Rehabilitation clinics want to get people with weak or paralysed legs walking again without tying up two or three therapists for each session. We supply such clinics and need a battery-powered lower-limb walking exoskeleton. It moves the wearer's hips and knees while he balances on forearm crutches and one helper walks behind.

Several patients share a device each day, so a therapist must refit it with ordinary hex keys. It is used indoors, sat in on ordinary chairs, and must leave no cable outside to snag. The helper needs a firm hold and an emergency stop at hand. If power fails, the wearer must sink slowly onto a seat. We will certify it under IEC 80601-2-78.

| Need | Target or limit |
|---|---|
| Volume | 100 a year |
| Wearer | 1.60 to 1.90 m, up to 100 kg |
| Hip to knee; knee to sole | 390 to 470 mm; 460 to 560 mm |
| Hip breadth | 350 to 420 mm |
| Thigh; calf girth | up to 540 mm; 350 mm |
| Foot | up to EU 43, in a shoe two sizes larger |
| Hip and knee flexion; hip extension | at least 95°; 15° |
| Joint speed | at least 90°/s |
| Rising from a chair, each side | 490 N at mid-thigh, 225 N at shin, 610 N at foot |
| Helper's pull, each side | 400 N |
| Knee without power, under 100 N m | sinks at 15°/s or less |
| Thickness beside the thigh | at most 100 mm |
| Depth behind the wearer's back | at most 90 mm |
| Mass without crutches | at most 25 kg |
| Supply | 22.2 V battery; our charger gives 25.2 V, 2 A through a 5.5/2.1 mm plug |
| Walking on one charge | at least 1 h |
| Cost | €16,000 a unit; €30,000 of tooling in all |

## Design

**What rising from a chair asks**

Rising sets the joint torque. The thigh cuff sits 235 mm below the hip. The thigh slide ends at the tallest wearer's 470 mm, so 490 N acts 235 mm from the knee as well as from the hip: 490 × 0.235 = 115 N m at each. A slide to 490 mm would ask 490 × 0.255 = 125 N m of the knee, and the drive's peak is 127. One drive design can therefore serve all four joints.

**Four drives in 100 mm**

A gearmotor strong enough is 158 mm long from gearhead face to encoder. Set along the joint's axis it would stick out far beyond the 100 mm allowed. A flat motor with a strain-wave gear would fit, but four sets would take too much of the unit cost. I lay ordinary gearmotors along the thigh and turn the corner with bevel gears.

Each motor reaches 250 mm from its joint, so on a 370 mm thigh the two overlap. Each leans 7.5° off the thigh's line, one forward and one backward. Their axes then run parallel, 370 × sin 7.5° = 48.3 mm apart. A 52 mm gearhead beside a 40 mm motor needs 46 mm, which leaves 2.3 mm, and 0.6 mm at the loom guide.

**Inside one joint**

- Torque: the motor gives 0.27 N m rated and 0.58 peak. The planetary gearhead is 113:1 and the bevel pair 14:42, 339:1 in all at about 65 % efficiency. That makes 59 N m rated and 127 peak.
- Gearhead: its share of the peak is 127/3 = 42 N m, and a little more with the bevel pair's losses, against its limit of 45.
- Speed: 7,000 rpm × 22.2/24 / 339 is 114°/s.
- Bevel pair: the teeth, in case-hardened 16MnCr5, carry 127 N m / 35.8 mm = 3.5 kN. Two taper roller bearings hold the pinion. The wheel is pressed on its shaft with 0.04 mm of interference, backed by two keys.
- Output: six M5 screws on a 14 mm radius grip with 6 × 7 kN × 0.15 × 14 mm = 88 N m, more than the rated torque. Three 4 mm dowels take the rest at the peak. Their free ends enter holes reamed to 4.03 mm, which leaves them at least 0.018 mm of room. The position zones of shaft and hub can use up 0.04, so a swapped drive may not go on: the holes must be wider or placed more closely.
- Stops: certification shouldn't rest on software alone. A nose on each thigh frame meets shoulders on the hub 2° beyond the controller's limits.

**Lengths a therapist can set**

Thigh and shank each telescope in 5 mm steps, from 370 to 470 mm and from 420 to 575 mm. Two M5 screws clamp each slide, and a dog-point screw drops into a row of holes. Its 3.5 mm dog alone would hold 610 N at 63 MPa. Cam levers would be quicker, but they stand out and can be knocked open.

The frames are milled 7075. Sideways bending matters most, because the foot stands inboard of the leg. The upper thigh frame therefore has two rails outside the motors, which make its section about four times as stiff as the bare channel. The shank is a deep channel round a bar 17.5 mm thick.

**A pelvis that widens**

A milled beam crosses behind the wearer. Each leg hangs from it on two 20 mm stainless tubes, which set the gap between the legs from 320 to 460 mm. One tube a side would let the hip torque twist the leg round. Two also give the leg's loom and the switch wires a way each. The beam is slit at its ends, and one M6 screw a side clamps both tubes. A splay pivot behind each hip, locked by two M8 screws, follows the wearer's stance.

**Ankle and foot**

Driven ankles would add two more motors at the end of the leg. A spring is enough to lift the toes: 48 N/mm × 7.9 mm × 13 mm = 4.9 N m with the foot level, where foot, shoe and plate weigh 1.4 N m. A ball-ended screw sets the toes-up limit.

A plate under the shoe would need straps and a tread of its own. Ours lies inside the shoe, which also holds it to the foot. With wearer and device on one forefoot, 1,240 N acts 90 mm ahead of the front screw. The 6 mm plate of 7075 then sees about 280 MPa; 4 mm would see about 630 and bend for good. Steps repeat that load, though, and 7075 bears only about 250 MPa in the long run when the load comes and goes (160 if it reverses), less at the screw holes. The plate's fatigue life must be worked out before release, and the plate thickened if it falls short. Tongue and bracket are 42CrMo4, to stay slim beside the ankle.

**Holding the wearer**

Stiff aluminium hoops carry the load, and thin padded shells inside them fold open for a seated patient. Ratchets and toothed straps close them. A corset, waist belt and shoulder straps hold the trunk to a folded aluminium back frame. The helper gets two steel handles, with the emergency stop on the left one and the power switch and keys on the right.

**A flat back and hidden wires**

Two 38 mm packs stacked behind each other, with 11 mm of corset and padding and 3 mm of frame, already reach 90 mm before any cover. They stand side by side, with the boards above.

Each leg's loom runs through the upper slide tube and the pelvic arm to the hip's motor module. A second one goes on to the knee, with a loop that takes up the 100 mm of thigh travel. Knit gaiters close the hips and knees.

**When power fails**

A brake would add mass and lock the wearer half-way down. Instead, each module shorts its motor's windings, so the gearing runs back slowly while the helper guides the wearer to a seat.

**A hundred a year**

Injection moulds for four half-metre housing shells would use up the tooling money several times over. They are vacuum formed in 2 mm ABS and trimmed on a router, which asks for draft and soft corners. Trims, shank covers and small holders are sintered PA12, without tools. Leg frames and gear cases are milled, and plates are laser cut. Gearmotors, bearings, packs, computer, buckles and crutches are bought.

**Building and servicing**

The drives are built and greased on the bench. The output dowels go in before the shaft meets a bearing, so pressing them in never loads the balls. Then come beam and back unit, corner blocks, arms, thighs, looms, shanks and feet, with covers, cuffs, corset and shoulder straps last. Length screws are reached through slots in the thigh cuffs and shank covers.

**Check against the brief**

- Leg lengths and hip breadth: met, 370–470, 420–575 (409–564 above plate and insole) and 320–460 mm, against 390–470, 460–560 and 350–420. The trunk's fit from 1.60 to 1.90 m isn't shown: the shoulder yoke has one height, so the harness must be tried on the shortest and tallest wearers.
- Thigh and calf girth: estimated at 600 and 390 mm with the straps let out; to be tested.
- Foot: the plate is 265 mm long; the shoe's fit round the bracket is to be tested.
- Flexion and extension: met, hip 108° and 21°, knee 112°, against 95° of flexion and 15° of extension.
- Speed: 114°/s at 22.2 V; near an empty pack, to be tested.
- Rising torque: to be tested. At hip and knee 127 N m stands against 115. That holds down to an efficiency of 115 / (0.58 × 339) = 58.5 %, and the 65 % reckoned with is in doubt. The 15 A for each leg allows both peaks together only up to about 14°/s, so rising is slow. If the test falls short, the drives need stronger gearmotors, no thicker than these, or the two in a thigh won't pass each other.
- Rising loads and a 100 kg wearer: **missed at the output bearings**. I estimate a worst tilting moment of 417 N m at the hip and 228 at the knee, against about 130 within their static ratings. No load test can clear that: they need larger bearings, with hubs and output screws to match, all sized for these moments, and then a load test before anyone wears the device; this will cost thickness, mass and money. The model that follows still has the small bearings, and can't be released until they are changed. The slide tubes pass the hip's moment on: wholly as bending, 417 N m / (2 × 537 mm³) is about 390 MPa, above the 205 or so at which 304 yields. They must be made thicker or of stronger steel, and then load tested at full width.
- Helper's pull: about 51 MPa in the handle tube, well within its yield of about 205; the pieces that hold it are to be tested.
- Sinking without power: estimated under 10°/s; to be tested.
- Thickness beside the thigh: met with the present bearings, 77.4 mm over the trims and 89 mm at the cuff, with its hoop and padding, of the 100 allowed; to be checked again with the larger ones.
- Depth behind the back: met, 75 mm against 90.
- Mass: missed. The pieces and wires add up to about 26.2 kg; stiffer leg frames and stronger ankles cost the extra. The larger bearings will add to it, so a question to the buyer: may the device weigh more than 25 kg, or should we look for lighter drives at a higher unit cost?
- Supply and charging: met, 22.2 V, with a socket for the given plug.
- Cables and refitting: met; no cable runs outside, and the setting screws take hex keys. Sitting in ordinary chairs is to be tested.
- Walking time: 12.4 Ah / (2 × 4 A) is about 1.5 h; to be tested.
- Certification, with the emergency stop: to be tested. Sharp edges and the layouts of the circuit boards also need checking.
- Cost and tooling: not costed; both must be added up against €16,000 and €30,000 before release. Standard gearmotors, formed covers and tool-free printing serve them.
- Volume: 100 a year suits these processes.

One more trade-off: the longer the slides run out, the more the leg sways. Run out to 490 and 590 mm they would overlap by only about 50 mm, with an estimated 3.6 N/mm at the foot. The shank slide therefore ends at 575 mm, which is the brief's 560 plus 11 mm of plate and insole, rounded up to a full step. At full length 72 mm of the thigh's slide and 62 mm of the shank's stay engaged; the sway that is left must be tried under load before a patient walks.

design.py (build123d, millimetres) builds the pieces and their assembly, and ends with product, the parts list, where each made piece names the folder of its shop programs. Its other words: bodies: what moves as one, the first standing still; joins: how the copies of a body hold; joints: a tree, each at 0 in the pose drawn; stops: copies that meet at the end of a range; couples: gears, screws, belts and cables; followers: pushed along until they touch; springs: their two ends; order: each copy with the way it comes from, and how far; show: about six seconds of the product at work; beside: lies by the product; slings: cloth or cord fast to two bodies; bends: pressed aside as the other moves; carries: the load of its use; yearly: how many are made in a year; spec: the ratings, loads, sizes and flows of such a product; drives: what moves each axis; tools: tool points with their payload; balances: it walks, flies, swims or balances; harnesses: wires and cables with their ends, holds and runs, cut to length; tolerances: datums, sizes and fits that matter, by piece. Part 1 of 5:

FILE: design.py
"""Lower-limb walking exoskeleton: back unit, pelvis, two legs driven at hip and knee, harness and crutches.

The robot faces -y and +x is its left. Leg pieces are drawn for the left leg in a link frame: X down the link, Y to the rear,
Z outward. In a drive's frame Z is the joint's axis and X runs toward the motor.
"""
import functools
import math

from build123d import *


# ---------------------------------------------------------------- axes: as set, and (least, most)
HIP_WIDTH, WIDTH_RANGE = 355, (320, 460)
SPLAY, SPLAY_RANGE = 2, (-4, 3)  # outward
HIP, HIP_RANGE = -8, (-21, 108)  # flexion
THIGH, THIGH_RANGE = 430, (370, 470)
KNEE, KNEE_RANGE = 4, (-2, 112)  # flexion
SHANK, SHANK_RANGE = 460, (420, 575)  # knee to sole
ANKLE, ANKLE_RANGE = KNEE - HIP, (-25, 15)  # toes up
EVERSION_RANGE = (-1, 5)
OVERRUN = 2  # the hard stops lie this far beyond the controller's limits
ANKLE_HEIGHT, ANKLE_Z = 75, -17.5
PELVIS_Z, BACK_Y = 970, 121  # the splay pivots' height, and the pelvic beam's front face
PIVOT_X, PIVOT_Z = -77, 14  # splay pivot, from the hip

# ---------------------------------------------------------------- standard parts
PITCH = {2: 0.4, 3: 0.5, 4: 0.7, 5: 0.8, 6: 1, 8: 1.25, 10: 1.5}
CLEARANCE = {2: 2.4, 3: 3.4, 4: 4.5, 5: 5.5, 6: 6.6}
CAP_HEAD = {2: 3.8, 3: 5.5, 4: 7, 5: 8.5, 6: 10, 8: 13}
LEAD_IN, CLOSE_M5, SEAT_TIGHT, CLAMP_SQUEEZE = 0.3, 5.3, 0.01, 0.04  # chamfer, fine clearance hole, interference of bearing seats and of clamps
CLIP_WALL, CLIP_WIDTH, CLIP_REACH = 0.8, 8, 9  # nylon P-clips
LEG_LOOM_D, SWITCH_LOOM_D = 5.8, 2.7

# ---------------------------------------------------------------- joint drive, the same at hips and knees
DRIVE_Z, DRIVE_LEAN = 5, 7.5  # the two motors of a thigh lean apart, so that they pass each other
MODULE, PINION_TEETH, WHEEL_TEETH, FACE_WIDTH, SHIFT, BACKLASH = 2, 14, 42, 13, 0.35, 0.2
BEVEL_RATIO = WHEEL_TEETH / PINION_TEETH
CONE_LENGTH = MODULE / 2 * math.hypot(PINION_TEETH, WHEEL_TEETH)
GEARHEAD_RATIO, EFFICIENCY, MOTOR_RPM, MOTOR_RATED, MOTOR_PEAK = 113, 0.65, 7000, 0.27, 0.58
MOTOR_VOLTS, PACK_VOLTS = 24, 22.2
CASE_R, CROWN_R, WHEEL_ROOM_R = 51.5, 45, 44
CASE_RIM, CASE_CEILING, CASE_STEP, CASE_TOP = -23, 4, 8, 21
NECK_HALF, NECK_START, NECK_END, NECK_BOTTOM, NECK_TOP = 31, 45, 83, -27, 24
PINION_BEARING, PINION_BEARING_X = (20, 42, 15), (48, 65)  # two 32004 X, back to back: 6.5 kN on the front one at peak torque, against 27 kN static
CUP_W, CUP_RACE, CUP_SHOULDER = 12, (16.4, 19.4), 39
CUP_BACKS = (PINION_BEARING_X[0] + PINION_BEARING[2], PINION_BEARING_X[1])
CUP_FRONTS = (CUP_BACKS[0] - CUP_W, CUP_BACKS[1] + CUP_W)
MAIN_BEARING, MAIN_BEARING_Z = (40, 52, 7), -25  # 6808
TAIL_BEARING = (25, 42, 9)  # 6905: with the 6808, 130 N m of tilt within their static ratings
PINION_SEAT, MAIN_SEAT, TAIL_SEAT = (bearing[1] - SEAT_TIGHT for bearing in (PINION_BEARING, MAIN_BEARING, TAIL_BEARING))
PINION_CLIP_X, PINION_END, PINION_BORE_X = 80, 84, 53
PINION_DRILL, PINION_BORE, PINION_GROUND_X = 11.8, 12.04, 57  # ground with the journal; its 0.06 of play takes up the run-out of the gearhead's shaft
WHEEL_BACK, WHEEL_SEAT, OUTPUT_FACE, SHAFT_TOP, SHAFT_BORE = -21, -17, -29, 12, 8
WHEEL_TIGHT, WHEEL_KEY_ANGLES = 0.04, (0, 180)  # H6/t6, pressed on warm: the fit alone carries the peak torque, and two keys back it
WHEEL_KEY, WHEEL_KEY_Z, WHEEL_KEY_FLOOR, WHEEL_KEYWAY = (8, 7, 20), -6.5, 8.5, 15.8  # DIN 6885
WHEEL_KEYWAY_W = WHEEL_KEY[0] + 0.05  # D10, so that both keys enter after hardening
MOTOR_KEY, MOTOR_KEY_X, MOTOR_KEY_FLOOR, PINION_KEYWAY = (4, 4, 20), 72, 3.5, 7.8  # DIN 6885
LID_FACE, GASKET_T, LID_SCREW_R = -26.5, 0.5, 47.5
FLANGE_END, FLANGE_SEAT, GEARHEAD_END, MOTOR_END, ENCODER_END = 92, 88.2, 170, 240, 250
GEARHEAD_D, GEARHEAD_PILOT, GEARHEAD_SHAFT_D, GEARHEAD_SHAFT_TIP, MOTOR_D = 52, 32, 12, 60, 40
MOTOR_LEADS, SENSOR_LEADS = (214, 18.5, 13.5), (214, 13.5, 18.5)
CARRIER, CARRIER_X = (36, 6), 112
DOWEL_D, DOWEL_LENGTH = 4, 10
DOWEL_SLIP, DOWEL_POSITION = 4.03, 0.02  # ISO 8734 m6: the reamed hole that slips over a dowel's free end, and the position zone of the output dowels' holes
OUTPUT_SCREW_R, GEARHEAD_SCREW_R = 14, 20
FLANGE_SCREWS = [(y, z) for y in (-25, 25) for z in (-18, 18)]
FRAME_SCREWS = [(x, y) for x in (60, 76) for y in (-18.5, 18.5)]
FRAME_DOWELS = [(68, y) for y in (-21, 21)]
MAGNET, MAGNET_SEAT, MAGNET_HOLDER, GLUE_LINE = (6, 2.5), 2, (14, 6), 0.03
ENCODER_SIZE, ENCODER_T, ENCODER_Z, ENCODER_CAP_SEAT = 40, 1, 14.5, 3
ENCODER_HOLES = [(16.5 * u, 16.5 * v) for u, v in ((1, 1), (-1, -1), (1, -1), (-1, 1))]
ENCODER_GROOVE = ((2, 17), (24, 50))
DRIVER_SIZE, DRIVER_X, DRIVER_GAP, THERMAL_PAD_T, BOARD_T = (64, 46), 74, 3, 3.5, 1.6
DRIVER_HOLES = [(-27, -19), (-27, 19), (4, 0)]

# ---------------------------------------------------------------- thigh frames and length slides
FRAME_FACE, FRAME_FLOOR, FRAME_HEAD, FRAME_BACK = DRIVE_Z + NECK_BOTTOM, -30, -34, -35.5
FRAME_HALF, TONGUE_HALF, FRAME_END, TONGUE_END, HEAD_END = 30, 22, 270, 272, 88
TONGUE_ROOT = THIGH_RANGE[0] - FRAME_END - 1
RAIL_Y, RAIL_T, RAIL_TOP, WING_T = 49, 4, -11.5, 3  # two rails, outside the gearmotors, make the upper frame a deep channel against sideways bending
FRONT_RAIL_X, REAR_RAIL_X = (68, 248), (116, 256)
NOSE_HALF, NOSE_TIP = 7, 25.5
RIB_FOOT, RIB_STEP = [(96, 3, 1), (168, -6.4, 20), (180, -8.5, 20), (250, -8.5, 1.5), (250, 0.4, 1.5), (197, 7.4, 20), (134, 16.5, 20), (96, 16.5, 1)], -17
RIB_CREST, RIB_TOP = [(101, 10.4, 2), (176, 0.5, 5.5), (183, -8.5, 3), (236, -8.5, 1), (236, -6, 1), (195, -0.6, 5.5), (187, 7.6, 3), (130, 12.6, 20), (101, 16.5, 2)], -8  # winds between the gearmotors
SLIDE_PLAY, CLAMP_SCREWS_X, INDEX_X, INDEX_PITCH, INDEX_HOLE = 0.05, (232, 262), 247, 5, 3.6
THIGH_CLAMP_Y, THIGH_INDEX_Y, SHANK_CLAMP_Y, SHANK_INDEX_Y = 14, 0, 0, 6
CLAMP_PLATE, THIGH_WEB, SHANK_WEB = (40, 10, 5), 3.5, 4
COVER_SCREWS = [(x, y) for x in (110, 178) for y in (-26, 26)]
CUFF_SEAT_X, CUFF_SEAT = (201, 225), -38  # stands out through the inner cover
CUFF_SCREWS = [(214, y) for y in (-17.5, 7.5)]
THIGH_SLIDE_SCREWS = [(x, THIGH_CLAMP_Y) for x in CLAMP_SCREWS_X] + [(INDEX_X, THIGH_INDEX_Y)]
THIGH_CLIP = (76, 43)  # on a lug of the lower frame

# ---------------------------------------------------------------- output hubs, shank, ankle and foot
HUB_FACE, HUB_BACK, HUB_SEAT, HUB_R, HUB_CAM_R = -22.5, -32, -27, 24, 34
SHANK_HUB_BACK, SHANK_BACK, SHANK_FLOOR, SHANK_FACE, SHANK_HALF, BAR_HALF, BAR_LENGTH = -33, -28, -23, -6.5, 17, 13, 292
SHIN_CUFF_HOLES = (130, 166, 202)  # the cuff is set along the shank only, without a slide rearward or inward
ANKLE_BODY, ANKLE_FACES, ANKLE_REBATE, ANKLE_ROOF, LOBE_ROOF = (69, 39), (-12, 12), 4, -12.5, -22.5  # the lower shank's forked end
KEY_WAY = (-104, 9, 3.3)  # end, side and floor of the rebates in which a key reaches the ankle's two screws
ANKLE_PIN_D, ANKLE_PIN_LENGTH, PIN_TIGHT, ANKLE_LEVER, TONGUE_T = 12, 24, 0.02, 12.5, 10  # the pin is pressed into the tongue
ANKLE_BUSH_D, ANKLE_BUSH_LENGTH, BUSH_FLANGE = 14, 7, (20, 1)  # one in each cheek, 18 apart: 125 MPa with wearer and robot on one forefoot
FORK_HALF = TONGUE_T / 2 + BUSH_FLANGE[1] + 0.05
STOP_SCREW, STOP_BALL, STOP_SHOULDER, STOP_SLOPE = (10, 35), (3.5, 1.8), (9, 17.5), ANKLE_RANGE[1] / 2  # the ball's flat lies on the shoulder at every setting
LOBE, LOBE_R, SPRING_Y = (-10, 13), 4, 11
PLUNGER_BORE, PLUNGER_D, PLUNGER_LENGTH, SPRING_SEAT_T, SPRING_ROOF, SPRING_SCREW = 14.5, 14.35, 6, 2, -62.5, (6, 6)
SPRING_D, SPRING_WIRE, SPRING_COILS, SPRING_FREE, SPRING_FITTED = 14, 2.8, 9, 48, 43  # 5 N m with the foot level; foot, shoe and plate weigh 1.4
EVERSION_X, EVERSION_PIN, EVERSION_PLAY, KNUCKLE_HALF, KNUCKLE_END = 43, (6, 45), 0.03, 17, 6.5  # the pin's two ends take the toes-up moment as a couple
EVERSION_ARM, EVERSION_SCREW, EVERSION_SWING = 18, (6, 6), EVERSION_RANGE[1] - SPLAY  # two opposed screws set the angle and bear the roll on their points
SCREW_POINT_R = 2.4
SOCKET_HALF, SOCKET_SIDE, SOCKET_TOP, BRIDGE_END, LUG_FACE, SOCKET_FLOOR = 24, 12, -24, -11, 6, KNUCKLE_END + 1  # the bracket closes all round the tongue
MOUTH_HALF, MOUTH_DEPTH = KNUCKLE_HALF + 2.3, 17
MOUTH_SIDE = round(TONGUE_T / 2 - SOCKET_TOP * math.tan(math.radians(EVERSION_SWING)), 2) + 0.01  # its lips end the eversion's range
FOOTPLATE_T, INSOLE_T, BRACKET_PAD_T = 6, 5, 3
SILL_W, SILL_H, SILL_ROOT, SILL_FRONT, SILL_Z, SILL_ANGLE = 9, 10, 17, -58, -19, 4  # the bracket's foot follows the insole's outer edge
SOLE_X = ANKLE_HEIGHT - EVERSION_X
SILL_SLOPE = math.tan(math.radians(SILL_ANGLE))
FOOT_SCREWS = [(y, SILL_Z + SILL_W / 2 - y * SILL_SLOPE) for y in range(-50, 19, 17)]
INSOLE = [(54, SILL_Z - 54 * SILL_SLOPE, 28), (54, -82, 28), (-70, -76, 60), (-144, -81, 60), (-211, -62, 28), (-211, -12, 22), (-144, 3, 60),
          (-64, SILL_Z + 64 * SILL_SLOPE, 60)]  # the heel stands 51 inboard of the hinge
FOOTPLATE = [(54, -12, 33), (*INSOLE[1][:2], 33), *INSOLE[2:-1]]  # 71 wide at the heel with the bracket on it: a shoe two sizes over the wearer's holds foot and plate together
FOOT_VENT_D, FOOT_VENTS = 14, [(y, -38 + 20 * k) for y in range(-180, -90, 20) for k in (-1, 0, 1)] + [(y, z) for y in range(-12, 40, 20) for z in (-62, -42)]  # for lightness, under toes and heel
SHOE = [(59, -47), (50, -19), (24, -5), (-20, -1), (-75, 3), (-144, 8), (-200, -4), (-224, -38), (-205, -70), (-149, -87), (-80, -82), (-20, -82), (26, -83), (51, -71)]
SHOE_SWELL = 22  # the soft upper stands out round the bracket, about this far before and behind the ankle
SHOE_ROWS = [(28, 0, 2, 1.5), (36, 20, 2, 9.5), (46, 86, 2, 13.5), (64, 130, 3, 20), (88, 166, 9, 26)]  # height, toe drawn back, sides drawn in, reach of the swell

# ---------------------------------------------------------------- thigh housing, trims, gaiters, shank cover
HOUSING_HALF, COVER_T, COVER_PARTING, SEAM, TRIM_T, TRIM_LIP, CLOTH_T = 37.5, 2, -21, 0.3, 1.2, 3, 1
HOUSING_ROWS = [(-26, -62, 58, -30, 30), (74, -68, 63, -32, 33), (115, -68, 63, -32, 15), (343, -68, 63, -32, 15),
                (368, -68, 63, -32, 36), (404, -66, 62, -30, 38), (492, -58, 58, -26, 38)]  # x, front, rear, the cheek's two creases
HIP_RIM = [(48, -80), (48, -60), (-20, -30), (-20, 28), (58, 56), (58, 80)]
HIP_BAND = [(67, -80), (67, -59), (0, -29), (0, 25), (76, 52), (76, 80)]
KNEE_RIM = [(417, -80), (417, -60), (485, -25), (466, 42), (372, 55), (372, 80)]
KNEE_BAND = [(398, -80), (398, -61), (463, -28), (447, 35), (355, 48), (355, 80)]
COVER_BLOCKS_X = ((88, 212), (88, 180))  # in front and behind, where the heads stay clear of the cuff's hoop at all its settings
SHANK_WAY, KNEE_FLAP = (314, 57, 3), (48, 48, 1)  # a gap in the rear wall, behind a rubber flap, lets the knee bend fully on a short thigh
FRONT_FACET, REAR_SHOULDER = ((-68, -26), (-38, -HOUSING_HALF)), (3, 29)
GAITER_PARTING = -10
HIP_GAITER = [(-107, 33, 125, -33, 28.5, 10), (-101, 28, 125, -33, 28.5, 8), (-86, 11, 125, -33, 28.5, 12), (-73, -15, 125, -35.5, 35.5, 20),
              (-52, -31, 125, -34.5, 35, 16), (-33, -46, 125, -35.5, 35.5, 14), (-23, -51, 58, -35.5, 35.5, 12), (-6, -55, 56, -35.5, 35.5, 12),
              (12, -60, 56, -35.5, 35.5, 14), (28, -58, 57, -35.5, 35.5, 14), (45, -61, 57, -35.5, 35.5, 14), (66, -62, 58, -35.5, 35.5, 14)]  # x, front, rear, inner, outer, bevel
HIP_SLEEVE_Y = 92
KNEE_SKIRT, SKIRT_FACET = [(306, -62, 57, -35.2, 35.1, 14), (366, -61, 56, -35.2, 33.8, 14)], (42, 8)  # slides in the thigh cover as the length is set
KNEE_FOLDS = [(418, -58, 56, -35.2, 34.8, 14), (432, -56, 56, -35.2, 35.1, 13), (443, -58, 54, -35.2, 35.1, 14), (461, -52, 47, -35.2, 34, 16),
              (478, -54, 34, -35.2, 33, 12), (488, -48, 29, -35, 27, 11), (496, -44, 31, -36, 26, 11), (505, -40, 29, -34.5, 18, 8),
              (515, -40, 33, -35.5, 17, 8), (528, -32, 33, -34.5, 9, 5), (537, -31, 34, -34.5, 6, 4), (543, -26, 34.5, -34.5, 3.5, 4), (548, -24, 34.5, -34.5, 3.5, 4)]
KNEE_GAITER = [(*row, int(row[0] < THIGH)) for row in KNEE_SKIRT + KNEE_FOLDS]  # last: it follows the cover's long facet
WELT, HIP_WELTS, KNEE_WELTS = (5, 1.3), (-97, -68, -16, 22), (438, 470, 509, 532)  # the seams across the gaiters' fronts: width and height, and where they lie
SCALE_POINT, SCALE_CROWN = 0.4, 1  # between two seams the front is a six-sided scale: the share of the bevel that its points take up, and its rise
SHANK_COVER_T = 1.5
SHANK_COVER = [(-275, -2.5, 2, 50, 30, 9), (-271, -2.5, 2, 52, 32, 10), (-262, -2.5, 2, 52, 32, 10), (-200, -1.5, 1.5, 49, 31, 9.5), (-110, 0, 1, 45, 30, 8.5),
               (-60, 0, 0.5, 43, 29, 7.5), (24, 0, 0.5, 43, 29, 7.5)]  # x from the ankle, centre, size, corner; its top is tapered to find the collar
SLEEVE_X, SLEEVE_HALF, SLEEVE_FACES, SLEEVE_R = (69, 260), 20, (-11.5, 13.6), 6.5  # the cover telescopes on this sleeve, with 35 of overlap at full length
GUIDE_PLAY = 0.3
ANKLE_PAD, ANKLE_PAD_X, SHANK_COVER_SCREW = (74, 26, 4), -23, (-50, -2)
COLLAR_X, COLLAR_W, COLLAR_PLAY, HEM_T, SKIRT_HOOP_W, SKIRT_HOOP_T = 110, 14, 0.5, 1.5, 10, 2.5  # the two rings that carry the knee gaiter's hems

# ---------------------------------------------------------------- bands: start, heading, then straights and (radius, angle) of the outer face
# A cuff is a padded band of thin plastic whose wings fold open, on a stiff hoop round the leg's outer side and back.
# Let out at root and ratchet, the straps close on thighs up to 600 round and calves up to 390.
CUFF_T, CUFF_PAD_T, CUFF_RIM, HOOP_T, LINER_T = 1.5, 6, 4, 6, 3
STRAP_W, STRAP_T, STRAP_PITCH, RATCHET_BASE, RATCHET_SCREWS = 16, 2, 15, 4, (-10, 6)
THIGH_CUFF_X = 235
THIGH_CUFF = dict(path=((-80, -118), 90, [58, (16, -90), 99, (50, -90), 18, (60, -90), 47, (55, -52), 15]),
                  height=90, corner=13, x=(THIGH_CUFF_X, THIGH_CUFF_X), straps=(-17, 17), ratchet=34, tail=121, tip=20, eye=False,
                  hoop=(72, -62), spare=75, shifts=[12.5 * k for k in range(-1, 4)], fixings=[(z, -52) for z in (-6, 10, 26)],  # shifts: its settings, rearward
                  screws=[(x - THIGH_CUFF_X, y) for x, y in CUFF_SCREWS], keyways=[(x - THIGH_CUFF_X, y) for x, y in THIGH_SLIDE_SCREWS])
SHIN_CUFF = dict(path=((-54, -92), 90, [37, (16, -90), 60, (30, -90), 18, (38, -90), 22, (42, -32), 12]),
                 height=60, corner=11, x=(184, 148), straps=(-13, 13), ratchet=23, tail=82, tip=13, eye=True,
                 hoop=(52, -28), spare=60, shifts=[0], fixings=[(z, -20) for z in (-17, 0, 17)], screws=[(-18, 0), (18, 0)], keyways=[])  # hoop: height, front end
SHIN_BLOCK = (52, 24, 5)

# ---------------------------------------------------------------- pelvis
BEAM_HALF, BEAM_DEPTH, BEAM_HEIGHT, BEAM_ROOM, BEAM_WALL, BEAM_WINDOW = 152.5, 36, 84, (107, 66), 4, 84
TUBE_D, TUBE_BORE, TUBE_SPACING, TUBE_Y, TUBE_SEAT, TUBE_CLIP, TUBE_LOCK = 20, 15, 38, 17, 28, 3.5, 10
LOCK_GROOVE_W, LOCK_GROOVE_R = 3.8, 9
CORNER_DEPTH, CORNER_INNER, CORNER_OUTER, CORNER_TOP, CORNER_BOTTOM = 34, -59, 13, -55, 36
TUBE_LENGTH = TUBE_SEAT + (WIDTH_RANGE[1] - WIDTH_RANGE[0]) / 2 + BEAM_HALF - BEAM_ROOM[0] + TUBE_CLIP
SLIT_W, SLIT_DEPTH, PINCH_X = 2, 36, 141  # the width is set with the robot seated, so that the chair bears the legs
SPLAY_ARM, SPLAY_PIN_D = 22, 10  # the splay is locked on dry faces by two screws of class 12.9, at 30 N m
ARM_TOP, ARM_FLOOR, ARM_POCKET_TOP, ARM_COVER_T, ARM_LOOM = 26, -28, -11, 1.5, (-94, -3)
ARM_COVER_SCREWS = [(-88, 110), (-66, 110)]
ARM_CLIP, CASE_CLIP = (62, 150), (37, 42)  # radius and angle about the hip
HANDLE_D, HANDLE_WALL, HANDLE_Z, HANDLE_SEAT, HANDLE_SCREW = 22, 2, -20, 22, 10
HANDLE_FOOT, HANDLE_R, HANDLE_LEAN, HANDLE_TOP, GRIP_LENGTH = 36, 66, 18, 92, 78
CAP_SEAT, CAP_HEIGHT, GUARD_HEIGHT = 12, 34, 19
KEYPAD, KEYPAD_AT, KEY_PITCH, KEYPAD_LEAD_Z = (40, 16, 2), (0, 16, 11), 13, 6
BEAM_PLATE, BEAM_PLATE_SCREWS = (230, BEAM_HEIGHT, 2), [(x, z) for x in (-96, 96) for z in (-37.5, 37.5)] + [(0, -37.5)]
BACK_SCREWS = [(x, z) for x in (-90, 90) for z in (-37.5, 37.5)]
CHARGE_SOCKET_Z = -20

# ---------------------------------------------------------------- back unit
BACK_T, BACK_HALF, BACK_BOTTOM, BACK_TOP = 3, 110, 922, 1384
BACK_PATH = ((-BACK_HALF, BACK_Y + BEAM_DEPTH), -90, [BEAM_DEPTH - 4, (7, 90), 2 * BACK_HALF - 14, (7, 90), BEAM_DEPTH - 4])
HORN_X, HORN_T, HORN_TOP = BACK_HALF - BACK_T - 0.2, 12, 100  # two horns on the beam pass the hips' torque into the frame's flanges
HORN_SCREWS = [(y, z) for y in (14, 28) for z in (67, 93)]
BACK_LID_Y, BACK_LID_BOTTOM, LID_POST = 179, 1013, 55
FLOOR_T, FLOOR_RIM = 2, 9
RESISTOR, RESISTOR_AT, RESISTOR_HOLES, RESISTOR_TAB = (100, 30, 13), (141, 1314), (-44, 44), (12, 2)  # bolted inside the frame's left flange, its heat sink, well above the packs
BACK_WINDOW, BACK_VENT_D, BACK_VENTS = (160, 76), 20, [(26 * k, z) for k in range(-2, 3) for z in range(1226, 1280, 26)]  # for lightness: over the beam's wall, and under the power board
LID_POSTS = [(x, z) for x in (-88, 88) for z in (1036, 1290)]
PACK, PACK_X, PACK_Z = (70, 38, 112), 64, 1128
PACK_STRAP_T, PACK_STRAP_W, PACK_SCREW = 1.5, 24, 70
PACK_STRAP_PATH = ((-77.5, 0), 0, [17.5, (3.5, 90), 35, (2, -90), 109, (2, -90), 35, (3.5, 90), 17.5])
PACK_PAD = (PACK_STRAP_W, 96, 3)  # the strap squeezes it by a third
PACK_MAT = (PACK[0], PACK[2], 0.5)  # keeps the cells off the frame and the heads of the belt's screws
BACK_CLIP, SWITCH_CLIP = (8, 1095), (25, 1080)
STANDOFF = 10
BOARDS = {"Power board": ((0, 1252), (160, 60)), "Controller": ((-40, 1332), (84, 64)), "Computer": ((46, 1332), (66, 56))}  # middle, size
LAMPS, LIGHT_PIPE = {"Power board": (22, 20), "Controller": (18, 0)}, (3, 48)

# ---------------------------------------------------------------- corset and harness
CORSET_T, CORSET_PAD_T, CORSET_BOTTOM, CORSET_TOP, CORSET_FRONT_TOP = 3, 8, 1055, 1215, 1147
CORSET_BACK, CORSET_BEND, CORSET_SIDE, WAIST_BEND = 55, (90, 105), 48, (100, 75)
CORSET_SCREWS = [(x, z) for x in (-44, 44) for z in (1066, 1196)]
WAIST_Z, WAIST_W, CHEST_Y, CHEST_Z, WEBBING_W, WEBBING_T = 1084, 45, -108, 1394, 25, 1.5
BELT_GAP, BUCKLE_BAR_X, BUCKLE_BAR_D = 0.3, 25, 3
BELT_ROOT, BELT_BEND, BELT_CLAMP, BELT_CLAMP_X, BELT_SCREW_Z = (80, 99), 5, (12, WAIST_W, 4), 93, (-11, 11)  # each half is bolted to the back frame
STRAP_SLOT, STRAP_SLOT_Z = (WEBBING_W + 2, 4), 1113  # each side strap is looped through the corset
SHOULDER_X, SHOULDER_YAW, SHOULDER_W, SHOULDER_T, SHOULDER_PAD_T = 76, 19, 62, 9, 6
SHOULDER_PATH = ((SHOULDER_T, 1335), 90, [75, (77, -90), 7, (66, -50), 36, (128, -40), 30])
YOKE_Z, YOKE_HEIGHT, YOKE_T, YOKE_FIXINGS = 1362, 40, 14, ((60, -12), (88, 12))
LADDER_Z = 1298
SACRAL_PAD, SACRAL_PAD_Z = (216, 138, 10), 983  # runs on past the back frame's lower edge

# ---------------------------------------------------------------- crutches: tip, root of the grip, the way the grip points
CRUTCHES = [((292, -210, 6), (382, 59, 873), (-53, -87, 0)), ((-508, 171, 6), (-355, -10, 872), (-85, -37, 0))]
CRUTCH_COLLAR, CRUTCH_BUTTON, CRUTCH_SLEEVE, CRUTCH_GRIP, CRUTCH_CUFF = 375, 470, 786, 900, 1122


# ================================================================ shared features
UP, DOWN = (0, 0, 1), (0, 0, -1)
FROM_BASE = (Align.CENTER, Align.CENTER, Align.MIN)
CUT = Mode.SUBTRACT


def polar(radius, angle):
    return radius * math.cos(math.radians(angle)), radius * math.sin(math.radians(angle))


def circle_of(radius, count, first=0):
    return [polar(radius, first + 360 * k / count) for k in range(count)]


def swung(corners, angle):
    """Corners turned about the origin."""
    return [(*tuple(Vector(c[0], c[1]).rotate(Axis.Z, angle))[:2], *c[2:]) for c in corners]


def outline(corners, inset=0):
    """A face through corners (u, v) or (u, v, radius). inset shrinks a convex outline whose corners are all round."""
    points, arcs = [Vector(c[0], c[1]) for c in corners], []
    for k, corner in enumerate(corners):
        at, radius = points[k], corner[2] if len(corner) > 2 else 0
        back, on = (points[k - 1] - at).normalized(), (points[(k + 1) % len(points)] - at).normalized()
        if not radius:
            arcs.append([at])
            continue
        half, middle = math.acos(back.dot(on)) / 2, (back + on).normalized()
        centre, reach = at + middle * (radius / math.sin(half)), radius / math.tan(half)
        arcs.append([centre + (p - centre) * (1 - inset / radius) for p in (at + back * reach, centre - middle * radius, at + on * reach)])
    edges = []
    for arc, following in zip(arcs, arcs[1:] + arcs[:1]):
        edges += [Edge.make_three_point_arc(*arc)] if len(arc) > 1 else []
        edges.append(Edge.make_line(arc[-1], following[0]))
    face = Face(Wire(edges))
    return face if face.normal_at().Z > 0 else -face


def oblong(u0, u1, v0, v1, radius=0):
    return outline([(u0, v0, radius), (u1, v0, radius), (u1, v1, radius), (u0, v1, radius)])


def slot(a, b, width):
    a, b = Vector(*a), Vector(*b)
    with BuildSketch(mode=Mode.PRIVATE) as shape:
        SlotCenterPoint((a + b) / 2, b, width)
    return shape.sketch


def slab(face, low, high, mode=Mode.ADD, plane=Plane.XY):
    """Extrudes a face between two heights over a plane."""
    return extrude(face.moved(plane.offset(low).location), amount=high - low, dir=plane.z_dir, mode=mode)


def rods(points, way, d, length, mode=Mode.ADD):
    with Locations(*[Plane(p, z_dir=way).location for p in points]):
        Cylinder(d / 2, length, align=FROM_BASE, mode=mode)


def drilled(points, way, d, depth, mouth=0):
    """Holes from points along way, with a 90 degree chamfer of that width at the mouth."""
    rods(points, way, d, depth, CUT)
    if mouth:
        with Locations(*[Plane(p, z_dir=way).location for p in points]):
            Cone(d / 2 + mouth, d / 2, mouth, align=FROM_BASE, mode=CUT)


def tapped(points, way, d, depth):
    """Blind threads, with the core hole two and a half pitches deeper."""
    drilled(points, way, d, depth)
    drilled(points, way, round(d - PITCH[d], 1), depth + 2.5 * PITCH[d])


def countersunk(points, way, d, depth):
    drilled(points, way, CLEARANCE[d], depth, (2.24 * d - CLEARANCE[d]) / 2)  # ISO 10642


def at_z(points, z):
    return [(x, y, z) for x, y in points]


def at_y(points, y):
    return [(x, y, z) for x, z in points]


def at_x(points, x):
    return [(x, y, z) for y, z in points]


def spun(profile, mode=Mode.ADD):
    """Revolves a profile of (radius, z) about Z."""
    return revolve(outline(profile).moved(Plane.XZ.location), Axis.Z, mode=mode)


def ring(bore, outside, length):
    with BuildPart() as part:
        spun([(bore / 2, 0), (outside / 2, 0), (outside / 2, length), (bore / 2, length)])
    return part.part


def mirrored(part):
    """The right leg's piece, from the left leg's."""
    with BuildPart() as right:
        add(part)
        mirror(about=Plane.XZ, mode=Mode.REPLACE)
    return right.part


def stations(path, inset=0, parts=2):
    """For each straight or bend of a band's path: (point, heading) at even steps, inset to the left of the path."""
    at, heading, found = Vector(*path[0]), path[1], []
    for move in path[2]:
        if isinstance(move, tuple):
            side = math.copysign(90, move[1])
            centre = at + Vector(*polar(move[0], heading + side))
            row = [(centre - Vector(*polar(move[0], h + side)), h) for h in (heading + move[1] * k / parts for k in range(parts + 1))]
        else:
            row = [(at + Vector(*polar(move * k / parts, heading)), heading) for k in range(parts + 1)]
        at, heading = row[-1]
        found.append([(p + Vector(*polar(inset, h + 90)), h) for p, h in row])
    return found


def band(path, near, far):
    """The section of a sheet that lies between two insets of a path."""
    sides = [stations(path, inset) for inset in (near, far)]
    edges = [Edge.make_three_point_arc(*(p for p, _ in row)) if isinstance(move, tuple) else Edge.make_line(row[0][0], row[-1][0])
             for side in sides for move, row in zip(path[2], side)]
    edges += [Edge.make_line(sides[0][k][k][0], sides[1][k][k][0]) for k in (0, -1)]
    return Face(Wire.combine(edges)[0])


def end_corners(part, thickness):
    """The short edges at the corners of a band."""
    return [e for e in part.edges().filter_by(GeomType.LINE) if abs(e.length - thickness) < 1e-4]


# ================================================================ standard parts
def make_screw(name):
    """A screw by its standard's name; the origin lies under the head, or on top of a countersunk head or set screw."""
    standard, size = name.split()
    d, length = map(float, size.lstrip("M").split("x"))
    r, tip, cap = d / 2, min(0.12 * d, 0.6), CAP_HEAD.get(d, d) / 2
    head, key = {"ISO4762": ([(r, 0), (cap, 0), (cap, 0.9 * d), (0.9 * cap, d), (0, d)], 0.8),
                 "ISO7380": ([(r, 0), (0.95 * d, 0), (0.95 * d, 0.1 * d), (0.8 * d, 0.32 * d), (0.4 * d, 0.55 * d), (0, 0.55 * d)], 0.6),
                 "TAPPING": ([(r, 0), (0.95 * d, 0), (0.95 * d, 0.4 * d), (0.6 * d, 0.75 * d), (0, 0.75 * d)], 0.6),
                 "ISO10642": ([(r, -0.62 * d), (1.12 * d, 0), (0, 0)], 0.6),
                 "ISO4026": ([(r, 0), (0, 0)], 0.5)}[standard]
    with BuildPart() as screw:
        spun([(0, -length), (r - tip, -length), (r, tip - length), *head])
        with BuildSketch(Plane.XY.offset(head[-1][1])):
            RegularPolygon(key * r, 6, major_radius=False)
        extrude(amount=-0.42 * d, mode=CUT)
    return screw.part


def make_index_screw():  # ISO 4028 M5 x 8, dog point
    with BuildPart() as screw:
        spun([(0, -8), (1.5, -8), (1.75, -7.75), (1.75, -5), (2.5, -5), (2.5, 0), (0, 0)])
        with BuildSketch():
            RegularPolygon(1.25, 6, major_radius=False)
        extrude(amount=-2.5, mode=CUT)
    return screw.part


def make_insert():
    with BuildPart() as insert:
        spun([(2, -6), (2.5, -6), (2.5, 0), (2, 0)])
    return insert.part


def make_press_nut():
    with BuildPart() as nut:
        spun([(2, -0.9), (2.7, -0.9), (2.7, 0), (3.95, 0), (3.95, 2), (2, 2)])
    return nut.part


def make_dowel(d, length):
    with BuildPart() as pin:
        Cylinder(d / 2, length, align=FROM_BASE)
        chamfer(pin.edges().filter_by(GeomType.CIRCLE), LEAD_IN)
    return pin.part


def make_inner_ring(bore, outside, width):
    return ring(bore, bore + 0.32 * (outside - bore), width)


def make_outer_ring(bore, outside, width):
    """The outer ring, with the balls and both seals."""
    lip, land = (bore + 0.32 * (outside - bore)) / 2 + 0.03, (outside - 0.32 * (outside - bore)) / 2
    with BuildPart() as part:
        spun([(lip, 0.3), (land, 0.3), (land, 0), (outside / 2, 0), (outside / 2, width), (land, width), (land, width - 0.3), (lip, width - 0.3)])
    return part.part


def make_bearing_cone():
    """The inner ring of a taper roller bearing, with its rollers and cage; its small end lies on z = 0."""
    (bore, _, width), (small, large) = PINION_BEARING, CUP_RACE
    rollers = [(small - 0.03 + (large - small) * z / CUP_W, z) for z in (1, CUP_W)]
    with BuildPart() as cone:
        spun([(bore / 2, 0), (12.8, 0), (12.8, 1), *rollers, (18.5, width - 1.5), (15.8, width - 1.5), (15.8, width), (bore / 2, width)])
    return cone.part


def make_bearing_cup():
    with BuildPart() as cup:
        spun([(CUP_RACE[0], 0), (PINION_BEARING[1] / 2, 0), (PINION_BEARING[1] / 2, CUP_W), (CUP_RACE[1], CUP_W)])
    return cup.part


def make_key(width, height, length):
    with BuildPart() as key:
        with BuildSketch():
            SlotOverall(length, width)
        extrude(amount=height)
    return key.part


def make_circlip():  # DIN 471 20 x 1.2
    with BuildPart() as clip:
        with BuildSketch():
            with Locations((-0.5, 0)):
                Circle(11.6)
            with Locations((11, 0)):
                RectangleRounded(5, 10, 1.5)
            Circle(9.5, mode=CUT)
            with Locations((11, 0)):
                Rectangle(8, 2, mode=CUT)
                with Locations((0.3, 3), (0.3, -3)):
                    Circle(1, mode=CUT)
        extrude(amount=1.2)
    return clip.part


def make_clip(bore):
    """A P-clip: the cable runs along Y, the tab lies on z = 0."""
    centre = bore / 2 + CLIP_WALL
    with BuildPart() as clip:
        slab(oblong(0, CLIP_REACH + 4, -CLIP_WIDTH / 2, CLIP_WIDTH / 2), 0, 2 * CLIP_WALL)
        rods([(0, -CLIP_WIDTH / 2, centre)], (0, 1, 0), 2 * centre, CLIP_WIDTH)
        drilled([(0, -CLIP_WIDTH / 2, centre)], (0, 1, 0), bore, CLIP_WIDTH)
        drilled([(CLIP_REACH, 0, 0)], UP, CLEARANCE[3], 2 * CLIP_WALL)
    return clip.part


# ================================================================ joint drive
LID_SCREWS = circle_of(LID_SCREW_R, 6, 30)
OUTPUT_SCREWS, OUTPUT_DOWELS = circle_of(OUTPUT_SCREW_R, 6, 30), circle_of(OUTPUT_SCREW_R, 3)  # the screws' grip carries the rated torque, and the dowels back it at the peak
GEARHEAD_SCREWS = circle_of(GEARHEAD_SCREW_R, 4, 45)


def cone_angle(teeth):
    return math.asin(MODULE * teeth / 2 / CONE_LENGTH)


def addendum(teeth):
    return MODULE * (1 + (SHIFT if teeth == PINION_TEETH else -SHIFT))


def on_cone(teeth, height, toe=False):
    """(radius, distance from the apex) of a point that high over the pitch cone, at the heel or the toe of the teeth."""
    angle, size = cone_angle(teeth), 1 - toe * FACE_WIDTH / CONE_LENGTH
    return size * (CONE_LENGTH * math.sin(angle) + height * math.cos(angle)), size * (CONE_LENGTH * math.cos(angle) - height * math.sin(angle))


def gap_flank(teeth, count=7):
    """One flank of a tooth gap at the heel, root first, as (height over the pitch cone, half width): a 20 degree involute on the back cone."""
    pressure, involute = math.radians(20), lambda a: math.tan(a) - a
    pitch_r = MODULE * teeth / 2 / math.cos(cone_angle(teeth))
    base_r, tip_r = pitch_r * math.cos(pressure), pitch_r + addendum(teeth)
    root_r = tip_r - 2.25 * MODULE
    gap = math.pi * MODULE / 2 - 2 * (addendum(teeth) - MODULE) * math.tan(pressure) + BACKLASH / 2
    radii = [root_r + (tip_r + 0.7 - root_r) * k / (count - 1) for k in range(count)]
    angles = [gap / 2 / pitch_r - involute(pressure) + involute(math.acos(min(base_r / r, 1))) for r in radii]
    return [(r * math.cos(a) - pitch_r, r * math.sin(a)) for r, a in zip(radii, angles)]


def cut_teeth(teeth, way):
    """Cuts straight bevel teeth with their apex at the origin, on the side of Z that way names."""
    sections = []
    for size in (1 - (FACE_WIDTH + 2) / CONE_LENGTH, 1.03):
        left, right = ([Vector(on_cone(teeth, h)[0], side * w, way * on_cone(teeth, h)[1]) * size for h, w in gap_flank(teeth)] for side in (1, -1))
        sections.append(Wire([Edge.make_spline(left), Edge.make_line(left[-1], right[-1]), Edge.make_spline(right[::-1]), Edge.make_line(right[0], left[0])]))
    with PolarLocations(0, teeth):
        add(Solid.make_loft(sections, ruled=True), mode=CUT)


def tooth_blank(teeth):
    """The corners of the blank round the teeth: under the toe, tip at the toe, tip at the heel, under the heel."""
    tip, under = addendum(teeth), addendum(teeth) - 2.25 * MODULE - 0.5
    return [on_cone(teeth, under, True), on_cone(teeth, tip, True), on_cone(teeth, tip), on_cone(teeth, under)]


def pinion_profile():
    blank, journal = tooth_blank(PINION_TEETH), (PINION_BEARING[0] + SEAT_TIGHT) / 2
    return [*blank[1:], (blank[-1][0], PINION_BEARING_X[0]), (journal, PINION_BEARING_X[0]), (journal, PINION_END - 0.5), (journal - 0.5, PINION_END)]


def make_bevel_pinion():
    with BuildPart() as pinion:
        profile = pinion_profile()
        spun([(0, profile[0][1]), *profile, (0, PINION_END)])
        spun([(9.5, PINION_CLIP_X), (11, PINION_CLIP_X), (11, PINION_CLIP_X + 1.3), (9.5, PINION_CLIP_X + 1.3)], CUT)  # DIN 471 groove
        drilled([(0, 0, PINION_END)], DOWN, PINION_DRILL, PINION_END - PINION_BORE_X)
        drilled([(0, 0, PINION_END)], DOWN, PINION_BORE, PINION_END - PINION_GROUND_X, 0.5)
        slab(oblong(0, PINION_KEYWAY, -MOTOR_KEY[0] / 2, MOTOR_KEY[0] / 2), GEARHEAD_SHAFT_TIP, PINION_END, CUT)
        cut_teeth(PINION_TEETH, 1)
    return pinion.part


def wheel_profile():
    """From the hub's nose over the teeth to the back."""
    blank = [(r, -z) for r, z in tooth_blank(WHEEL_TEETH)]
    return [(14.2, CASE_CEILING), (14.2, CASE_CEILING - 1), (20, CASE_CEILING - 1), (20, blank[0][1]), (blank[1][0], blank[0][1]), *blank[1:], (blank[-1][0], WHEEL_BACK)]


WHEEL_RECESS = [(30.5, WHEEL_BACK), (29, WHEEL_SEAT)]


def make_bevel_wheel():
    bore = TAIL_BEARING[0] / 2
    with BuildPart() as wheel:
        spun([(bore, CASE_CEILING), *wheel_profile(), *WHEEL_RECESS, (bore + 0.6, WHEEL_SEAT), (bore, WHEEL_SEAT + 0.6)])
        slab(oblong(-WHEEL_KEYWAY, WHEEL_KEYWAY, -WHEEL_KEYWAY_W / 2, WHEEL_KEYWAY_W / 2), WHEEL_SEAT, CASE_CEILING, CUT)
        cut_teeth(WHEEL_TEETH, -1)
    return wheel.part


MAIN_JOURNAL, WHEEL_JOURNAL = MAIN_BEARING[0] + SEAT_TIGHT, TAIL_BEARING[0] + WHEEL_TIGHT
HUB_REGISTER = MAIN_JOURNAL + 0.03
SHAFT_PROFILE = [(19.5, OUTPUT_FACE), (MAIN_JOURNAL / 2, OUTPUT_FACE + 0.5), (MAIN_JOURNAL / 2, WHEEL_SEAT - 1), (21.7, WHEEL_SEAT - 1), (21.7, WHEEL_SEAT),
                 (WHEEL_JOURNAL / 2, WHEEL_SEAT), (WHEEL_JOURNAL / 2, CASE_CEILING - 0.4), (12.5, CASE_CEILING), (12.5, SHAFT_TOP - 0.5), (12, SHAFT_TOP)]
WHEEL_KEY_PLANES = [Plane((*polar(WHEEL_KEY_FLOOR, angle), WHEEL_KEY_Z), x_dir=UP, z_dir=(*polar(1, angle), 0)) for angle in WHEEL_KEY_ANGLES]
MOTOR_KEY_PLANE = Plane((MOTOR_KEY_FLOOR, 0, MOTOR_KEY_X), x_dir=UP, z_dir=(1, 0, 0))


def make_output_shaft():
    with BuildPart() as shaft:
        spun([(0, OUTPUT_FACE), *SHAFT_PROFILE, (0, SHAFT_TOP)])
        with BuildSketch(*WHEEL_KEY_PLANES):
            SlotOverall(WHEEL_KEY[2], WHEEL_KEY[0])
        extrude(amount=WHEEL_KEY[1], mode=CUT)
        drilled([(0, 0, SHAFT_TOP)], DOWN, *MAGNET_HOLDER)
        drilled([(0, 0, SHAFT_TOP)], DOWN, SHAFT_BORE, SHAFT_TOP - OUTPUT_FACE)
        tapped(at_z(OUTPUT_SCREWS, OUTPUT_FACE), UP, 5, 8.3)
        drilled(at_z(OUTPUT_DOWELS, OUTPUT_FACE), UP, DOWEL_D, 5.5, LEAD_IN)
    return shaft.part


def make_magnet_holder():
    """Keeps the shaft's steel out of the encoder magnet's field."""
    with BuildPart() as holder:
        Cylinder(MAGNET_HOLDER[0] / 2 - GLUE_LINE, MAGNET_HOLDER[1], align=FROM_BASE)
        drilled([(0, 0, MAGNET_HOLDER[1])], DOWN, MAGNET[0] + 0.1, MAGNET_SEAT)
    return holder.part


def case_outline(radius):
    """A circle and the neck, blended."""
    with BuildSketch(mode=Mode.PRIVATE) as shape:
        Circle(radius)
        add(oblong(0, NECK_END, -NECK_HALF, NECK_HALF))
        fillet([v for v in shape.vertices() if abs(abs(v.Y) - NECK_HALF) < 1e-6 and v.X < radius], 7)
    return shape.sketch

def make_gear_case():
    with BuildPart() as case:
        slab(case_outline(CASE_R), CASE_RIM, CASE_STEP)
        slab(case_outline(CROWN_R), CASE_STEP, CASE_TOP)
        slab(oblong(NECK_START, NECK_END, 2 - NECK_HALF, NECK_HALF - 2), CASE_TOP, NECK_TOP)
        slab(oblong(CASE_R + 1, NECK_END, -NECK_HALF, NECK_HALF), NECK_BOTTOM, CASE_RIM)
        drilled([(0, 0, CASE_RIM)], UP, 2 * WHEEL_ROOM_R, CASE_CEILING - CASE_RIM, LEAD_IN)
        with BuildSketch(Plane.XY.offset(CASE_CEILING)):  # room for the pinion, and a pocket for lightness
            add(outline([(25.5, -18.5, 5.5), (38.5, -18.5, 5.5), (43.6, 0, 30), (38.5, 18.5, 5.5), (25.5, 18.5, 5.5)]))
            SlotArc(Edge.make_three_point_arc(polar(35, 140), polar(35, 180), polar(35, 220)), 13)
        extrude(amount=CASE_TOP - 3 - CASE_CEILING, mode=CUT)
        with BuildSketch(Plane.XY.offset(CASE_CEILING)):  # the pocket runs on under the encoder's room
            SlotArc(Edge.make_three_point_arc(polar(35, 72), polar(35, 180), polar(35, 288)), 13)
        extrude(amount=ENCODER_Z - 2 - CASE_CEILING, mode=CUT)
        drilled([(0, 0, CASE_CEILING)], UP, TAIL_SEAT, TAIL_BEARING[2], LEAD_IN)
        drilled([(0, 0, CASE_CEILING)], UP, TAIL_BEARING[1] - 4, ENCODER_Z - CASE_CEILING)
        drilled([(NECK_END, 0, 0)], (-1, 0, 0), PINION_SEAT, NECK_END - CUP_FRONTS[0], 0.5)
        drilled([(NECK_END, 0, 0)], (-1, 0, 0), CUP_SHOULDER, NECK_END - PINION_BEARING_X[0])
        drilled([(NECK_END, 0, 0)], (-1, 0, 0), 36, NECK_END - 36)
        half = ENCODER_SIZE / 2 + 1
        slab(oblong(-half, half, -half, half, 4), ENCODER_Z, CASE_TOP, CUT)
        for side in (1, -1):  # the motor module goes on either side
            slab(slot(*[(x, side * y) for x, y in ENCODER_GROOVE], 8), ENCODER_Z, CASE_TOP, CUT)
            tapped([(DRIVER_X + u, side * NECK_HALF, v) for u, v in DRIVER_HOLES], (0, -side, 0), 3, 6.5)
            x, y = swung([(CASE_CLIP[0], CLIP_REACH)], CASE_CLIP[1])[0]
            tapped([(x, side * y, CASE_TOP)], DOWN, 3, 6)
        tapped(at_z(ENCODER_HOLES, ENCODER_Z), DOWN, 2, 5)
        tapped(at_z(LID_SCREWS, CASE_RIM), UP, 3, 7.5)
        tapped(at_z(FRAME_SCREWS, NECK_BOTTOM), UP, 5, 9.2)
        drilled(at_z(FRAME_DOWELS, NECK_BOTTOM), UP, DOWEL_D, 5.5, LEAD_IN)
        tapped(at_x(FLANGE_SCREWS, NECK_END), (-1, 0, 0), 4, 8.5)
    return case.part


LID_OUTSIDE = [(CASE_R - LEAD_IN, LID_FACE), (CASE_R, LID_FACE + LEAD_IN), (CASE_R, CASE_RIM - GASKET_T), (WHEEL_ROOM_R - 0.02, CASE_RIM - GASKET_T),
               (WHEEL_ROOM_R - 0.02, -22), (WHEEL_ROOM_R - 0.4, -21.6), (28.5, -21.6), (28.5, -18.4)]
LID_INSIDE = [(26.3, -18.4), (MAIN_SEAT / 2, -18.7), (MAIN_SEAT / 2, MAIN_BEARING_Z), (24.2, MAIN_BEARING_Z), (24.2, LID_FACE)]


def make_case_lid():
    with BuildPart() as lid:
        spun(LID_OUTSIDE + LID_INSIDE)
        countersunk(at_z(LID_SCREWS, LID_FACE), UP, 3, 3)
    return lid.part


def make_lid_gasket():
    """Also the shim of the output bearings: it is picked from card of 0.4 to 0.7 for 0.05 of end play."""
    with BuildPart() as gasket:
        add(ring(2 * WHEEL_ROOM_R + 0.4, 2 * CASE_R, GASKET_T))
        drilled(at_z(LID_SCREWS, 0), UP, CLEARANCE[3], GASKET_T)
    return gasket.part


CUP_SPACER = (35, PINION_BEARING[1] - 0.2, CUP_BACKS[1] - CUP_BACKS[0])


def make_cup_spacer():
    """Faced to suit its pair of bearings, for 0 to 0.03 of end play between the pinion's head and the circlip."""
    return ring(*CUP_SPACER)


def make_motor_flange():
    """The gearhead's pilot runs right through, so that it is bored in one holding with the spigot."""
    tip = CUP_FRONTS[1]
    with BuildPart() as flange:
        slab(oblong(-NECK_HALF, NECK_HALF, -NECK_TOP, NECK_TOP, 6), NECK_END, FLANGE_END, plane=Plane.YZ)
        rods([(tip, 0, 0)], (1, 0, 0), PINION_BEARING[1] - 0.03, NECK_END - tip)
        drilled([(tip, 0, 0)], (1, 0, 0), CUP_SHOULDER, PINION_CLIP_X - tip)
        drilled([(tip, 0, 0)], (1, 0, 0), 36, NECK_END - tip)
        for y, z in circle_of(26, 4, 45):  # the spigot is cut back to four lugs, between the gearhead's screws
            slab(oblong(y - 10, y + 10, z - 10, z + 10), tip, NECK_END, CUT, Plane.YZ)
        drilled([(FLANGE_END, 0, 0)], (-1, 0, 0), GEARHEAD_PILOT, FLANGE_END - NECK_END, LEAD_IN)
        drilled(at_x(GEARHEAD_SCREWS, FLANGE_SEAT), (-1, 0, 0), 9, 9)
        drilled(at_x(GEARHEAD_SCREWS, FLANGE_END), (-1, 0, 0), CLEARANCE[5], 9)
        drilled(at_x(FLANGE_SCREWS, FLANGE_END), (-1, 0, 0), CLEARANCE[4], 9)
    return flange.part


def make_gearhead():
    with BuildPart() as head:
        rods([(FLANGE_END, 0, 0)], (1, 0, 0), GEARHEAD_D, GEARHEAD_END - FLANGE_END)
        chamfer(head.edges().filter_by(GeomType.CIRCLE), 1)
        rods([(FLANGE_END, 0, 0)], (-1, 0, 0), GEARHEAD_PILOT - 0.03, 2)
        drilled([(FLANGE_END - 2, 0, 0)], (1, 0, 0), GEARHEAD_SHAFT_D + 0.06, CARRIER_X - FLANGE_END + 2)
        drilled([(CARRIER_X - 0.05, 0, 0)], (1, 0, 0), CARRIER[0] + 1, CARRIER[1] + 0.1)
        tapped(at_x(GEARHEAD_SCREWS, FLANGE_END), (1, 0, 0), 5, 10)
    return head.part


def make_gearhead_shaft():
    with BuildPart() as shaft:
        rods([(0, 0, GEARHEAD_SHAFT_TIP)], UP, GEARHEAD_SHAFT_D - 0.02, CARRIER_X - GEARHEAD_SHAFT_TIP)
        chamfer(shaft.edges().sort_by(Axis.Z)[0], 0.5)
        rods([(0, 0, CARRIER_X)], UP, *CARRIER)  # the last stage's planet carrier
        with BuildSketch(MOTOR_KEY_PLANE):
            SlotOverall(MOTOR_KEY[2], MOTOR_KEY[0])
        extrude(amount=MOTOR_KEY[1], mode=CUT)
    return shaft.part


def make_motor():
    with BuildPart() as motor:
        rods([(GEARHEAD_END, 0, 0)], (1, 0, 0), MOTOR_D, MOTOR_END - GEARHEAD_END)
        slab(slot(MOTOR_LEADS[1:], SENSOR_LEADS[1:], 7), MOTOR_LEADS[0], MOTOR_LEADS[0] + 12, plane=Plane.YZ)  # the leads' outlet
    return motor.part


def make_motor_encoder():
    with BuildPart() as encoder:
        rods([(MOTOR_END, 0, 0)], (1, 0, 0), 30, ENCODER_END - MOTOR_END)
        fillet(encoder.edges().sort_by(Axis.X)[-1], 3)
    return encoder.part


def bare_board(size, holes, d=3.2, thickness=BOARD_T):
    with BuildPart() as board:
        with BuildSketch():
            RectangleRounded(*size, 3)
            with Locations(*holes):
                Circle(d / 2, mode=CUT)
        extrude(amount=thickness)
    return board.part


def make_encoder_board():
    return bare_board((ENCODER_SIZE, ENCODER_SIZE), ENCODER_HOLES, 2.2, ENCODER_T)


def make_motor_module():
    return bare_board(DRIVER_SIZE, DRIVER_HOLES)


def make_encoder_cap():
    half, height = ENCODER_SIZE / 2 + 0.6, CASE_TOP - ENCODER_Z - ENCODER_T
    with BuildPart() as cap:
        slab(oblong(-half, half, -half, half, 4), height - 1.2, height)
        rods(at_z(ENCODER_HOLES, 0), UP, 6.8, height)
        drilled(at_z(ENCODER_HOLES, 0), UP, CLEARANCE[2], height)
        drilled(at_z(ENCODER_HOLES, ENCODER_CAP_SEAT), UP, 4.4, height)
    return cap.part


def make_thermal_pad():
    with BuildPart() as pad:
        slab(outline([(-18, -22, 2), (16, -22, 2), (16, 22, 2), (-18, 22, 2)]), 0, THERMAL_PAD_T)
        drilled(at_z(DRIVER_HOLES[2:], 0), UP, 8, THERMAL_PAD_T)
    return pad.part


GUIDE_EYE, GUIDE_MOUTH = (-18.5, 16.5), 3.2


def make_loom_guide():
    """Sits on the hip motor and holds the fixed end of the knee loom's slack loop; the wires go into its open eye one by one."""
    with BuildPart() as guide:
        Cylinder(MOTOR_D / 2 + 1.7, CLIP_WIDTH)
        with Locations(GUIDE_EYE):
            Cylinder(LEG_LOOM_D / 2 + 2, CLIP_WIDTH)
            Cylinder(LEG_LOOM_D / 2, CLIP_WIDTH, mode=CUT)
        slab(slot(GUIDE_EYE, [2 * v for v in GUIDE_EYE], GUIDE_MOUTH), -CLIP_WIDTH, CLIP_WIDTH, CUT)
        Cylinder(MOTOR_D / 2 + 0.1, CLIP_WIDTH, mode=CUT)
    return guide.part


# ================================================================ thigh frames
def frame_head():
    """The end of a thigh frame under a gear case, with the nose that stops the joint."""
    side = [(NOSE_TIP, NOSE_HALF, 3), (38, NOSE_HALF, 7), (52, 26, 6)]
    return swung([*side[::-1], *[(x, -y, r) for x, y, r in side]], -DRIVE_LEAN)


def frame_fixings():
    countersunk(at_z(swung(FRAME_SCREWS, -DRIVE_LEAN), FRAME_HEAD), UP, 5, FRAME_FACE - FRAME_HEAD)
    drilled(at_z(swung(FRAME_DOWELS, -DRIVE_LEAN), FRAME_FACE), DOWN, DOWEL_SLIP, 5.5, LEAD_IN)


def slide_channel(back, floor, clamp_y, index_y):
    """Holes of the two clamp screws and the index screw."""
    countersunk([(x, clamp_y, back) for x in CLAMP_SCREWS_X], UP, 5, floor - back)
    drilled([(INDEX_X, index_y, back)], UP, 5, floor - back)


def slide_bar(place, lengths, floor, web, face, clamp_y, index_y):
    """The slot, whose ends stop the slide, the clamp plate's recess and the index holes. place(x, length) is where the channel's x lies on the bar."""
    ends = sorted(place(x, length) for x in CLAMP_SCREWS_X for length in lengths)
    slab(slot((ends[0] + 0.25, clamp_y), (ends[-1] - 0.25, clamp_y), CLEARANCE[5]), floor, face, CUT)
    slab(slot((ends[0] - 1, clamp_y), (ends[-1] + 1, clamp_y), CLAMP_PLATE[1] + 1), floor + web, face, CUT)
    drilled([(place(INDEX_X, length), index_y, floor) for length in range(lengths[0], lengths[1] + 1, INDEX_PITCH)], UP, INDEX_HOLE, 3)


def make_upper_thigh_frame_left():
    with BuildPart() as frame:
        slab(outline([(HEAD_END - 4, FRAME_HALF, 7), *frame_head(), *[(x, -RAIL_Y) for x in FRONT_RAIL_X], (FRAME_END, -FRAME_HALF), (FRAME_END, FRAME_HALF),
                      *[(x, RAIL_Y) for x in REAR_RAIL_X[::-1]]]), FRAME_BACK, FRAME_FACE)
        slab(oblong(0, FRAME_END, -RAIL_Y, -FRAME_HALF - 3), FRAME_BACK, FRAME_FLOOR, CUT)  # clear of the cover's front facet
        for side, (start, end), under in ((-1, FRONT_RAIL_X, FRAME_FLOOR), (1, REAR_RAIL_X, FRAME_BACK)):
            slab(oblong(REAR_RAIL_X[0], FRAME_END + 20, side * FRAME_HALF, side * (RAIL_Y - RAIL_T), 7), under + WING_T, FRAME_FACE, CUT)
            slab(oblong(end, FRAME_END, side * FRAME_HALF, side * RAIL_Y), under + WING_T, FRAME_FACE, CUT)
            slab(oblong(start, end, side * (RAIL_Y - RAIL_T), side * RAIL_Y), FRAME_FACE, RAIL_TOP)
        slab(oblong(*CUFF_SEAT_X, -FRAME_HALF, FRAME_HALF), CUFF_SEAT, FRAME_BACK)
        slab(oblong(0, HEAD_END, -50, 50), FRAME_BACK, FRAME_HEAD, CUT)  # the gaiter tucks in here
        slab(oblong(HEAD_END + 7, FRAME_END + 20, -TONGUE_HALF, TONGUE_HALF, 7), FRAME_FLOOR, FRAME_FACE, CUT)
        frame_fixings()
        slide_channel(FRAME_BACK, FRAME_FLOOR, THIGH_CLAMP_Y, THIGH_INDEX_Y)
        tapped(at_z(COVER_SCREWS, FRAME_BACK), UP, 4, 8)
        drilled(at_z(CUFF_SCREWS, CUFF_SEAT), UP, 5, FRAME_FLOOR - CUFF_SEAT)
    return frame.part
